Our laboratory customers store, dilute, freeze and spin about 1 ml of liquid in each of 96 wells, by hand and by robot.
We need a 96-well deep well plate, normally used once.

1. Supply 1,000,000 a year. Aim for under €1.00 each, marked and packed.
2. Fit standard nests and stackers. The footprint is 127.76 x 85.48 mm, within 0.25, with corner radii of 1.6 to 4.8 mm (ANSI/SLAS 1). The short flange is 2.41 mm high, within 0.38, and at least 1.27 mm wide (ANSI/SLAS 3).
3. Place the wells 8 x 12 at 9 mm pitch, with A1 at 14.38 mm from the left edge and 11.24 mm from the back edge (ANSI/SLAS 4).
4. Stand no taller than 48 mm unsealed, and weigh no more than 110 g empty.
5. Hold 1 ml a well under our sealing mats, and let it freeze at -80 °C without lifting them. The mats have round plugs for bores of 6.6 to 6.8 mm and reach 4 mm down. The last liquid must gather under a central tip.
6. Take heat-seal foil from a flat platen pressing with up to 1,470 N, with the plate on a bench. Each well must seal separately, and a drop spilt between wells must not run into one.
7. Spin full at 6,000 g, our rotor's top speed, on its flat carrier.
8. Withstand water, ethanol, bleach and DMSO, and 20 minutes in an autoclave at 121 °C, open and empty.
9. Offer robot grippers smooth opposite faces at least 30 mm high, for a 20 N squeeze.
10. Stack when empty without sliding off.
11. Mark every row and column, and let the user feel as well as see which way round the plate lies.
12. Suit a clean-room plastics moulder. Tools must open in a straight line, without side slides, and there is no labour for assembly.

**Design reasoning**

**What the loads and the ice demand**

1. **Room for ice.** One gram of water freezes to 1 / 0.917 = 1.09 ml. That much must fit below plugs that reach 4 mm down, so the well must hold clearly more than 1 ml to the brim.

2. **Sealing and spinning.** The platen puts 1,470 / 96 = 15 N on each well. At 6,000 g, 1 g of water weighs 0.001 x 6,000 x 9.81 = 59 N, or 5,650 N over the plate. Spinning is therefore the harder case, even before the plate's own weight.

**One piece, and one plastic**

3. **Layout.** Separate tubes set in a frame would need assembly and 96 sound joints. A solid block with 96 bores needs neither, but 122 x 80 x 40 mm less the wells is about 270 cm³, or 245 g in polypropylene, against a limit of 110 g. I choose thin tubes hanging from a deck inside a skirt, all one moulding. It weighs 95 g.

4. **Material.** Polystyrene softens below 121 °C, and DMSO attacks polycarbonate. Cyclic olefin plastics would serve, but cost several times as much per kilogram. The price aim settles it: natural medical-grade polypropylene, which melts near 160 °C and resists all four liquids. It yields at about 33 MPa.

**The well, from the mat downwards**

5. **Round all the way down.** The plugs fix a round mouth. A square well wider than the mouth would trap its mould pin, and a square that fits inside a 6.7 mm circle has sides of only 4.7 mm. So the bore stays round. It is 6.7 mm at the top and tapers by 0.5° a side, which gives 6.69 to 6.63 mm where the plugs seal. A lead-in opens the mouth to 7.0 mm.

6. **Depth.** At 40.3 mm deep, the bottom holds 0.06 ml, the tapered bore 1.17 and the lead-in 0.02: 1.25 ml to the brim. Plugs take 0.14, which leaves 1.11 ml for 1.09 ml of ice. A draft of 1° would ease release, but would cost 0.12 ml at this depth.

7. **Round bottom.** It gathers the last drop under the tip. A 60° cone would do so too, but holds 0.07 ml less at the same depth, so the plate would have to grow by nearly 2 mm to hold the ice.

8. **Rims.** Each tube ends in a rim 8 mm across, 0.75 mm above the deck. The flat ring on top is 0.5 mm wide, so foil fuses to each well separately. The lower deck between the rims gives a small spilt drop somewhere to lie.

**Carrying the middle wells to the foot**

9. **The deck alone fails.** It is 1.3 mm thick. Across the short span, 1,470 N gives 735 x (41.5 - 17.75) = 17,500 N·mm on a section of 122 x 1.3² / 6 = 34 mm³. That is about 500 MPa.

10. **Webs and ribs make deep beams.** 172 webs tie the tubes together, and 32 ribs tie the outer tubes to the skirt, a pair for each inner row and column. At its thinnest, a web is 0.5 mm at the lower edge and 1.1 mm at the deck. With its 9 mm strip of deck it has a section modulus of about 180 mm³. If the ten ribbed columns carry the whole platen, each sees 73.5 x 23.75 = 1,750 N·mm, or about 10 MPa.

11. **Rib shape.** At the lower edge each rib is about 0.7 mm thick where it meets the tube, so that the bore stays round, and about 1.1 mm at the skirt. It thickens towards the deck by 0.5° a side, for release.

12. **A stop for the spin.** By the same reckoning, the water alone at 6,000 g gives 10 x 5,650 / 1,470 = 38 MPa, which is above yield. The beams can't carry it unaided. The wells therefore hang 1 mm above the carrier, and the middle ones come to rest on it as the plate sags. Each round bottom ends in a flat 2.9 mm across. With 1 g of water and 1 g of plate resting on each, that is 118 N / 6.7 mm² = 18 MPa.

**A foot that fits nests and other plates**

13. **Foot.** It is 127.76 x 85.48 mm with 3.2 mm corners. The flange is 2.41 mm high, and 1.3 mm of its top stays flat beyond the root fillet.

14. **Stacking.** A recess 1.2 mm deep drops over the deck of the plate below, with 0.3 mm of play a side. The rib ends land on that deck. Further in they rise by 1 mm, which clears the rims below by 0.25 mm.

15. **Skirt.** It is 1.3 mm thick with 1° of draft, and drawn smooth outside, since the ribs are inside. The front carries a panel 102 mm long, 1 mm proud.

16. **Orientation and marks.** The corner at H1 is cut off from the deck down to a ledge at 25 mm, which a finger finds. Flat margins of about 7 mm on the left and 4 mm at the back take the printed coordinates.

**Making it**

- Injection moulding suits a million identical thin-walled pieces. The mould parts at the underside of the foot, so the parting line stays off the rims.
- 96 polished, cooled pins form the bores. They are six diameters long and sit on a plate of their own, so that they can draw back first.
- Laminated core inserts form the outsides of the tubes, the webs and the ribs. Their joints vent the well bottoms.
- Six valve gates feed the deck, each in the middle of sixteen wells, so that melt runs down all round each pin.
- A stripper ring pushes on the foot, and ejector pins push under the deck.
- At an estimated 30 s a shot, one cavity would run 8,300 hours a year. Plan for two.
- Nothing is bought in for the plate.

**From press to pack**

1. Mould, lift out by robot and cool flat.
2. Inspect the rims and gate marks.
3. Gauge the foot and flatness, and leak-test the wells with air.
4. Plasma-treat the margins and pad-print the coordinates.
5. Stack and bag. The instructions for use are printed on the bag.

**Check against the brief**

1. Volume: met, as two cavities take 4,200 hours a year at the estimated shot time. Price: not costed. One material, one moulding and no assembly serve the aim, but a moulder's quote is needed.
2. Footprint and flange: met as drawn, at 127.76 x 85.48 mm and a flange 2.41 mm high and 1.5 mm wide. Shrinkage exceeds 1 mm over the length, so the mould must be corrected on trial plates.
3. Well grid: met. A1 lies at 14.38 and 11.24 mm.
4. Height and mass: met, at 42 mm and 95 g.
5. Freezing under a mat: to be tested. Only 0.02 ml is spare, and a bore 0.05 mm undersize nearly uses it up. If mats lift, the wells must be deepened. Bore fit for the plugs: met as drawn, but by only 0.03 mm at their tips, so moulded plates must be tested. Gathering of the last liquid: met.
6. Heat sealing: strength met, at about 10 MPa against a yield of 33. Evenness is to be tested, because the middle rims may sink an estimated 0.14 mm more than the corner ones. A 1 mm support plate under the wells should take out most of this, but the brief names only a bench, so the buyer must agree to it or the webs must be stiffened. Separate sealing rings: met. Spilt drops: to be tested, since the space between four rims holds only about 0.02 ml up to rim height. A common 0.05 ml drop must spread through the 1 mm gaps, or the rims must be raised.
7. 6,000 g on a bare carrier: to be tested for a single run, missed for repeated runs. Estimated peaks of 37 to 38 MPa at rib feet and web ends pass yield locally and may leave a small set. Above 4,000 g, repeated runs should use a 1 mm pad under the wells. The brief asks for the bare carrier, so the ribs and webs must be reshaped until their peaks stay below yield, or the buyer must agree to the pad. Until then, the instructions on the bag give this limit and call for the pad.
8. Liquids and autoclave: met by the material. Flatness after autoclaving, and how the print stands up to the liquids and the heat, are to be tested.
9. Gripping: height of the faces met, at about 36 mm. Stiffness at 20 N is to be tested. The ribs reach about 1.7 mm thick behind the 1.3 mm skirt, so sink lines may show. If trial plates aren't smooth, the ribs must be thinned there.
10. Stacking empty: met, with 1.2 mm of engagement. Sealed plates are a weak spot: the upper one stands on its well flats, and its foot no longer locates it. On foil, the flats press over the open mouths. If the buyer wants sealed stacks, the wells must hang higher.
11. Orientation: met by the cut corner. Marks: the margins have room for them, but the coordinates aren't drawn yet.
12. Tooling and labour: met, with a straight pull and no assembly.

design.py (build123d, millimetres) builds the pieces and their assembly, and ends with product, the parts list, where each made piece names the folder of its shop programs. Its other words: bodies: what moves as one, the first standing still; order: each copy with the way it comes from, and how far; carries: the load of its use; yearly: how many are made in a year; spec: the ratings, loads, sizes and flows of such a product.

FILE: design.py
"""Deep well plate: 96 round wells of 1 ml with raised rims, in one polypropylene moulding."""
from math import radians, sqrt, tan

from build123d import *


HEIGHT = 42
WALL = 1.3  # deck and skirt
DRAFT, SKIRT_DRAFT = 0.5, 1
SLOPE, SKIRT_SLOPE = tan(radians(DRAFT)), tan(radians(SKIRT_DRAFT))

# Foot
BASE_L, BASE_W, BASE_R = 127.76, 85.48, 3.2  # ANSI/SLAS 1 footprint
FLANGE_H, FLANGE_W = 2.41, 1.5  # ANSI/SLAS 3 short flange
STEP_H, STEP_R, ROOT_R = 4.5, 2.2, 0.2
STACK_DEPTH, STACK_PLAY, STACK_R = 1.2, 0.3, 1  # recess that drops over the deck of another plate

# Skirt and deck
SKIRT_L, SKIRT_W, SKIRT_R = 123.9, 81.6, 2  # at the base; the width is over the front panel
PANEL_L, PANEL_RISE = 102, 1  # raised panel on the front
DECK_EDGE_R = 0.4  # the margins behind and left of the wells take the printed coordinates
BEVEL, LEDGE_Z = 7.5, 25  # cut corner at well H1

# Wells
COLUMNS, ROWS, PITCH = 12, 8, 9  # ANSI/SLAS 4: centred, so A1 lies 14.38 and 11.24 from the edges
RIM_D, RIM_ROOT, BORE = 8, 0.15, 6.7
RIM_H = 0.75  # the most that a standard plate clears when it is stacked on the deck
MOUTH_D, LEAD_IN_H = 7, 0.5
WELL_Z, WELL_WALL = 1, 0.7  # standard clearance under the wells, which a hard spin closes; 1.2 ml to the brim
PAD_SINK = 0.3  # the outside of each round bottom lies this much lower and ends in a flat that bears on the carrier

# Bracing; thicknesses are at the lower edge
# The ribs show as lines through the smooth skirt; each inner row and column has its own pair
WEB_TIP, WEB_R, WEB_Z = 0.5, 1.2, 6.5  # webs from tube to tube, with hollow flanks
RIB_AT_WELL, RIB_AT_SKIRT = 0.65, 1.15  # thin at the well, so that its bore stays round
RIB_SEAT, RIB_RAKE, RIB_RISE = 6.5, 65, 1  # inside their seat, the ribs' ends rise clear of the rims of a plate below

GRID_L, GRID_W = (COLUMNS - 1) * PITCH, (ROWS - 1) * PITCH
DECK_Z = HEIGHT - RIM_H
CEILING_Z = DECK_Z - WALL
WELL_DEPTH = HEIGHT - WELL_Z - WELL_WALL
UPRIGHT = (Align.CENTER, Align.CENTER, Align.MIN)


def envelope(inset):
    """Skirt, front panel and cut corner as one solid, drawn in all round by inset."""
    top, ledge = DECK_Z - inset, LEDGE_Z - inset
    with BuildPart() as body:
        with BuildSketch():
            with Locations((0, PANEL_RISE / 2)):
                RectangleRounded(SKIRT_L - 2 * inset, SKIRT_W - PANEL_RISE - 2 * inset, SKIRT_R - inset / 2)
        extrude(amount=top, taper=SKIRT_DRAFT)
        with BuildSketch():
            Rectangle(PANEL_L - 2 * inset, SKIRT_W / 2 - inset, align=(Align.CENTER, Align.MAX))
        extrude(amount=top, taper=SKIRT_DRAFT)

        diagonal = Plane(origin=(-SKIRT_L / 2, PANEL_RISE - SKIRT_W / 2, 0), x_dir=(1, 1, 0), z_dir=(1, -1, 0))
        depth = BEVEL / sqrt(2) + inset
        with BuildSketch(diagonal):
            Polygon((0, ledge), (depth, ledge), (depth + SKIRT_SLOPE * (top - ledge), top), (0, top), align=None)
        extrude(amount=BEVEL, both=True, mode=Mode.SUBTRACT)
        fillet(body.faces().sort_by(Axis.Z)[-1].edges(), DECK_EDGE_R)
    return body.part


def web():
    """A tie along x between two tubes; its hollow flanks lean by the draft and run out into both walls."""
    height, width = CEILING_Z - WEB_Z, WEB_TIP + 2 * WEB_R
    with BuildPart() as body:
        Box(PITCH - BORE, width, height, align=UPRIGHT)
        for side in (-1, 1):
            with Locations((0, side * width / 2)):
                Cylinder(WEB_R, 3 * height, rotation=(-side * DRAFT, 0, 0), mode=Mode.SUBTRACT)
    return Pos(Z=WEB_Z) * body.part


def rib(well_x, skirt_x):
    """A wedge along x from the well at well_x to the outside of the skirt at skirt_x."""
    start, thin, thick = well_x + BORE / 2 - WELL_WALL, RIB_AT_WELL / 2, RIB_AT_SKIRT / 2
    lower_edge = Plane.XY.offset(STACK_DEPTH)
    with BuildPart() as body:
        with BuildSketch(lower_edge):
            Polygon((start, -thin), (skirt_x, -thick), (skirt_x, thick), (start, thin), align=None)
        extrude(amount=CEILING_Z - STACK_DEPTH)
        draft(body.faces().sort_by(SortBy.AREA)[-2:], lower_edge, -DRAFT)
    return body.part


def bracing():
    """Webs and ribs make a beam of each inner row and column, from skirt to skirt."""
    with BuildPart() as braces:
        for turn in (0, 180):
            with GridLocations(0, PITCH, 1, ROWS - 2):
                add(rib(GRID_L / 2, SKIRT_L / 2), rotation=(0, 0, turn))
            with GridLocations(PITCH, 0, COLUMNS - 2, 1):
                add(rib(GRID_W / 2, SKIRT_W / 2), rotation=(0, 0, turn + 90))

        # The ribs' lower ends rest on the deck of the plate below in a stack.
        with BuildSketch(Plane.XY.offset(STACK_DEPTH)):
            Rectangle(GRID_L + 2 * RIB_SEAT, GRID_W + 2 * RIB_SEAT)
        extrude(amount=RIB_RISE, taper=RIB_RAKE, mode=Mode.SUBTRACT)

        with GridLocations(PITCH, PITCH, COLUMNS - 1, ROWS):
            add(web())
        with GridLocations(PITCH, PITCH, COLUMNS, ROWS - 1):
            add(web(), rotation=(0, 0, 90))
    return braces.part


def bore_radius(z):
    return BORE / 2 - SLOPE * (HEIGHT - z)


def well(wall, sink, *mouth):
    """A tapered, round-bottomed solid, wall larger than the bore; mouth: its upper outline as (r, z)."""
    radius = bore_radius(HEIGHT - WELL_DEPTH) / (1 - SLOPE)
    with BuildPart() as body:
        with BuildSketch(Plane.XZ):
            with BuildLine():
                bottom = CenterArc((0, HEIGHT - WELL_DEPTH + radius - sink), radius + wall - SLOPE * sink, -90, 90 - DRAFT)
                Polyline(bottom @ 1, *mouth, (0, HEIGHT), bottom @ 0)
            make_face()
        revolve(axis=Axis.Z)
        split(bisect_by=Plane.XY.offset(WELL_Z))
    return body.part


def bore():
    """The inside of a well, with the lead-in at its mouth."""
    lead_z = HEIGHT - LEAD_IN_H
    return well(0, 0, (bore_radius(lead_z), lead_z), (MOUTH_D / 2, HEIGHT))


def level(part, z):
    """The flat faces of part at height z."""
    return part.faces().filter_by(Plane.XY).filter_by_position(Axis.Z, z - 0.01, z + 0.01)


def make_plate():
    mid_deck = DECK_Z - WALL / 2
    tube = well(WELL_WALL, PAD_SINK, (bore_radius(mid_deck) + WELL_WALL, mid_deck), (RIM_D / 2, HEIGHT))

    # The open underside; the stacking recess leaves the foot standing under the skirt
    shrink = 2 * (SKIRT_SLOPE * DECK_Z - STACK_PLAY)
    with BuildPart() as hollow:
        with BuildSketch():
            RectangleRounded(SKIRT_L - shrink, SKIRT_W - shrink, STACK_R)
        extrude(amount=STACK_DEPTH, taper=SKIRT_DRAFT)
        fillet(level(hollow, STACK_DEPTH).edges(), ROOT_R)
        with BuildSketch():
            RectangleRounded(SKIRT_L - 2 * WALL, SKIRT_W - 2 * WALL, SKIRT_R - WALL / 2)
        extrude(amount=STEP_H - WALL, taper=SKIRT_DRAFT)
        add(envelope(WALL))
        add(bracing(), mode=Mode.SUBTRACT)

    with BuildPart() as plate:
        # Flange, step and skirt
        with BuildSketch():
            RectangleRounded(BASE_L, BASE_W, BASE_R)
        extrude(amount=FLANGE_H, taper=DRAFT)
        with BuildSketch():
            RectangleRounded(BASE_L - 2 * FLANGE_W, BASE_W - 2 * FLANGE_W, STEP_R)
        extrude(amount=STEP_H, taper=SKIRT_DRAFT)
        add(envelope(0))
        for z in (FLANGE_H, STEP_H):
            fillet(level(plate, z)[0].inner_wires().edges(), ROOT_R)
        add(hollow.part, mode=Mode.SUBTRACT)

        # Wells
        with GridLocations(PITCH, PITCH, COLUMNS, ROWS):
            add(tube)
            add(bore(), mode=Mode.SUBTRACT)
        chamfer(level(plate, DECK_Z)[0].inner_wires().edges(), RIM_ROOT)
    return plate.part


if __name__ == "__main__":
    plate = make_plate()
    assembly = Compound(children=[
        Location((0, 0, 0)) * plate,  # Plate-1
    ])

FRONT = [0, (SKIRT_SLOPE * DECK_Z - SKIRT_W) / 2, DECK_Z / 2]
RIM_A1 = [-GRID_L / 2 - RIM_D / 2, GRID_W / 2, HEIGHT]
FLOOR_A1 = [-GRID_L / 2, GRID_W / 2, HEIGHT - WELL_DEPTH]

product = {
    "name": "96-well deep well plate, 1 ml",
    "yearly": 1000000,
    "pieces": {"Plate": {"folder": "plate", "material": "PP medical", "finish": "clear"}},  # natural PP is milky, not glass-clear
    "bodies": {"plate": ["Plate-1"]},
    "order": [{"put": ["Plate-1"]}],
    "carries": [{"on": ["Plate-1"], "newtons": 1470}],  # platen of a powered heat sealer
    "spec": {
        "size": [BASE_L, BASE_W, HEIGHT],
        "grams": 95,
        "mates": [["Plate-1", "SBS plate"], ["Plate-1", "wells 96"], ["Plate-1", "pitch 9"]],
        "wetted": ["Plate-1"],
        "meets": ["water", "ethanol", "bleach", "DMSO", "autoclave"],
        "range_c": [-80, 121],  # 121 C only open and unloaded
        "rcf": 6000,  # ribs and foot bear it; on a flat carrier the middle wells come down on their flats and stop the sag at 1 mm
        "acts": [
            {"act": "lift", "mate": "bench", "from": 0, "to": 50, "grip": "Plate-1", "at": FRONT,
             "by": ["weight"], "curve": [[0, 0], [0.5, 0.93], [50, 0.93]], "source": "worked"},
            {"act": "plate grip", "mate": "gripper", "from": 0, "to": 0.07, "grip": "Plate-1", "at": FRONT,
             "by": ["stiffness of the ribbed skirt"], "curve": [[0, 0], [0.07, 20]], "source": "worked, at the usual squeeze of 20 N"},
            {"act": "plate in nest", "mate": "SBS nest", "from": 0, "to": 5, "grip": "Plate-1", "at": FRONT,
             "by": ["the nest's spring clip on the flange"], "curve": [[0, 0], [2.5, 0], [3.5, 5], [4.8, 3], [5, 10]], "source": "estimate within the usual range"},
            # Below, the hand moves the pipette, mat, sealer or foil; grip and at name where it bears on the plate
            {"act": "pipette into a well", "mate": "tip 1000", "from": 0, "to": WELL_DEPTH, "grip": "Plate-1", "at": FLOOR_A1, "hold": "Plate-1",
             "by": ["the well's bottom stops the tip"], "curve": [[0, 0], [WELL_DEPTH - 0.2, 0], [WELL_DEPTH, 1]], "source": "estimate"},
            {"act": "press on a mat", "mate": "96-plug sealing mat", "from": 0, "to": 4, "grip": "Plate-1", "at": RIM_A1, "hold": "Plate-1",
             "by": ["friction of the mat's plugs in the bores"], "curve": [[0, 0], [LEAD_IN_H, 15], [3.8, 25], [4, 40]], "source": "estimate for one thumb"},
            {"act": "heat seal", "mate": "heat sealer", "from": 0, "to": 5, "grip": "Plate-1", "at": RIM_A1, "hold": "Plate-1",
             "by": ["the sealer's platen springs"], "curve": [[0, 0], [5, 98]], "source": "end point from the manual of a hand sealer"},
            {"act": "seal peel", "mate": "sealing foil", "from": 0, "to": GRID_L + RIM_D, "grip": "Plate-1", "at": RIM_A1, "hold": "Plate-1",
             "by": ["adhesive"], "curve": [[0, 0], [4, 15], [10, 10], [GRID_L, 10], [GRID_L + RIM_D, 0]], "source": "estimate within the usual range"},
        ],
    },
}
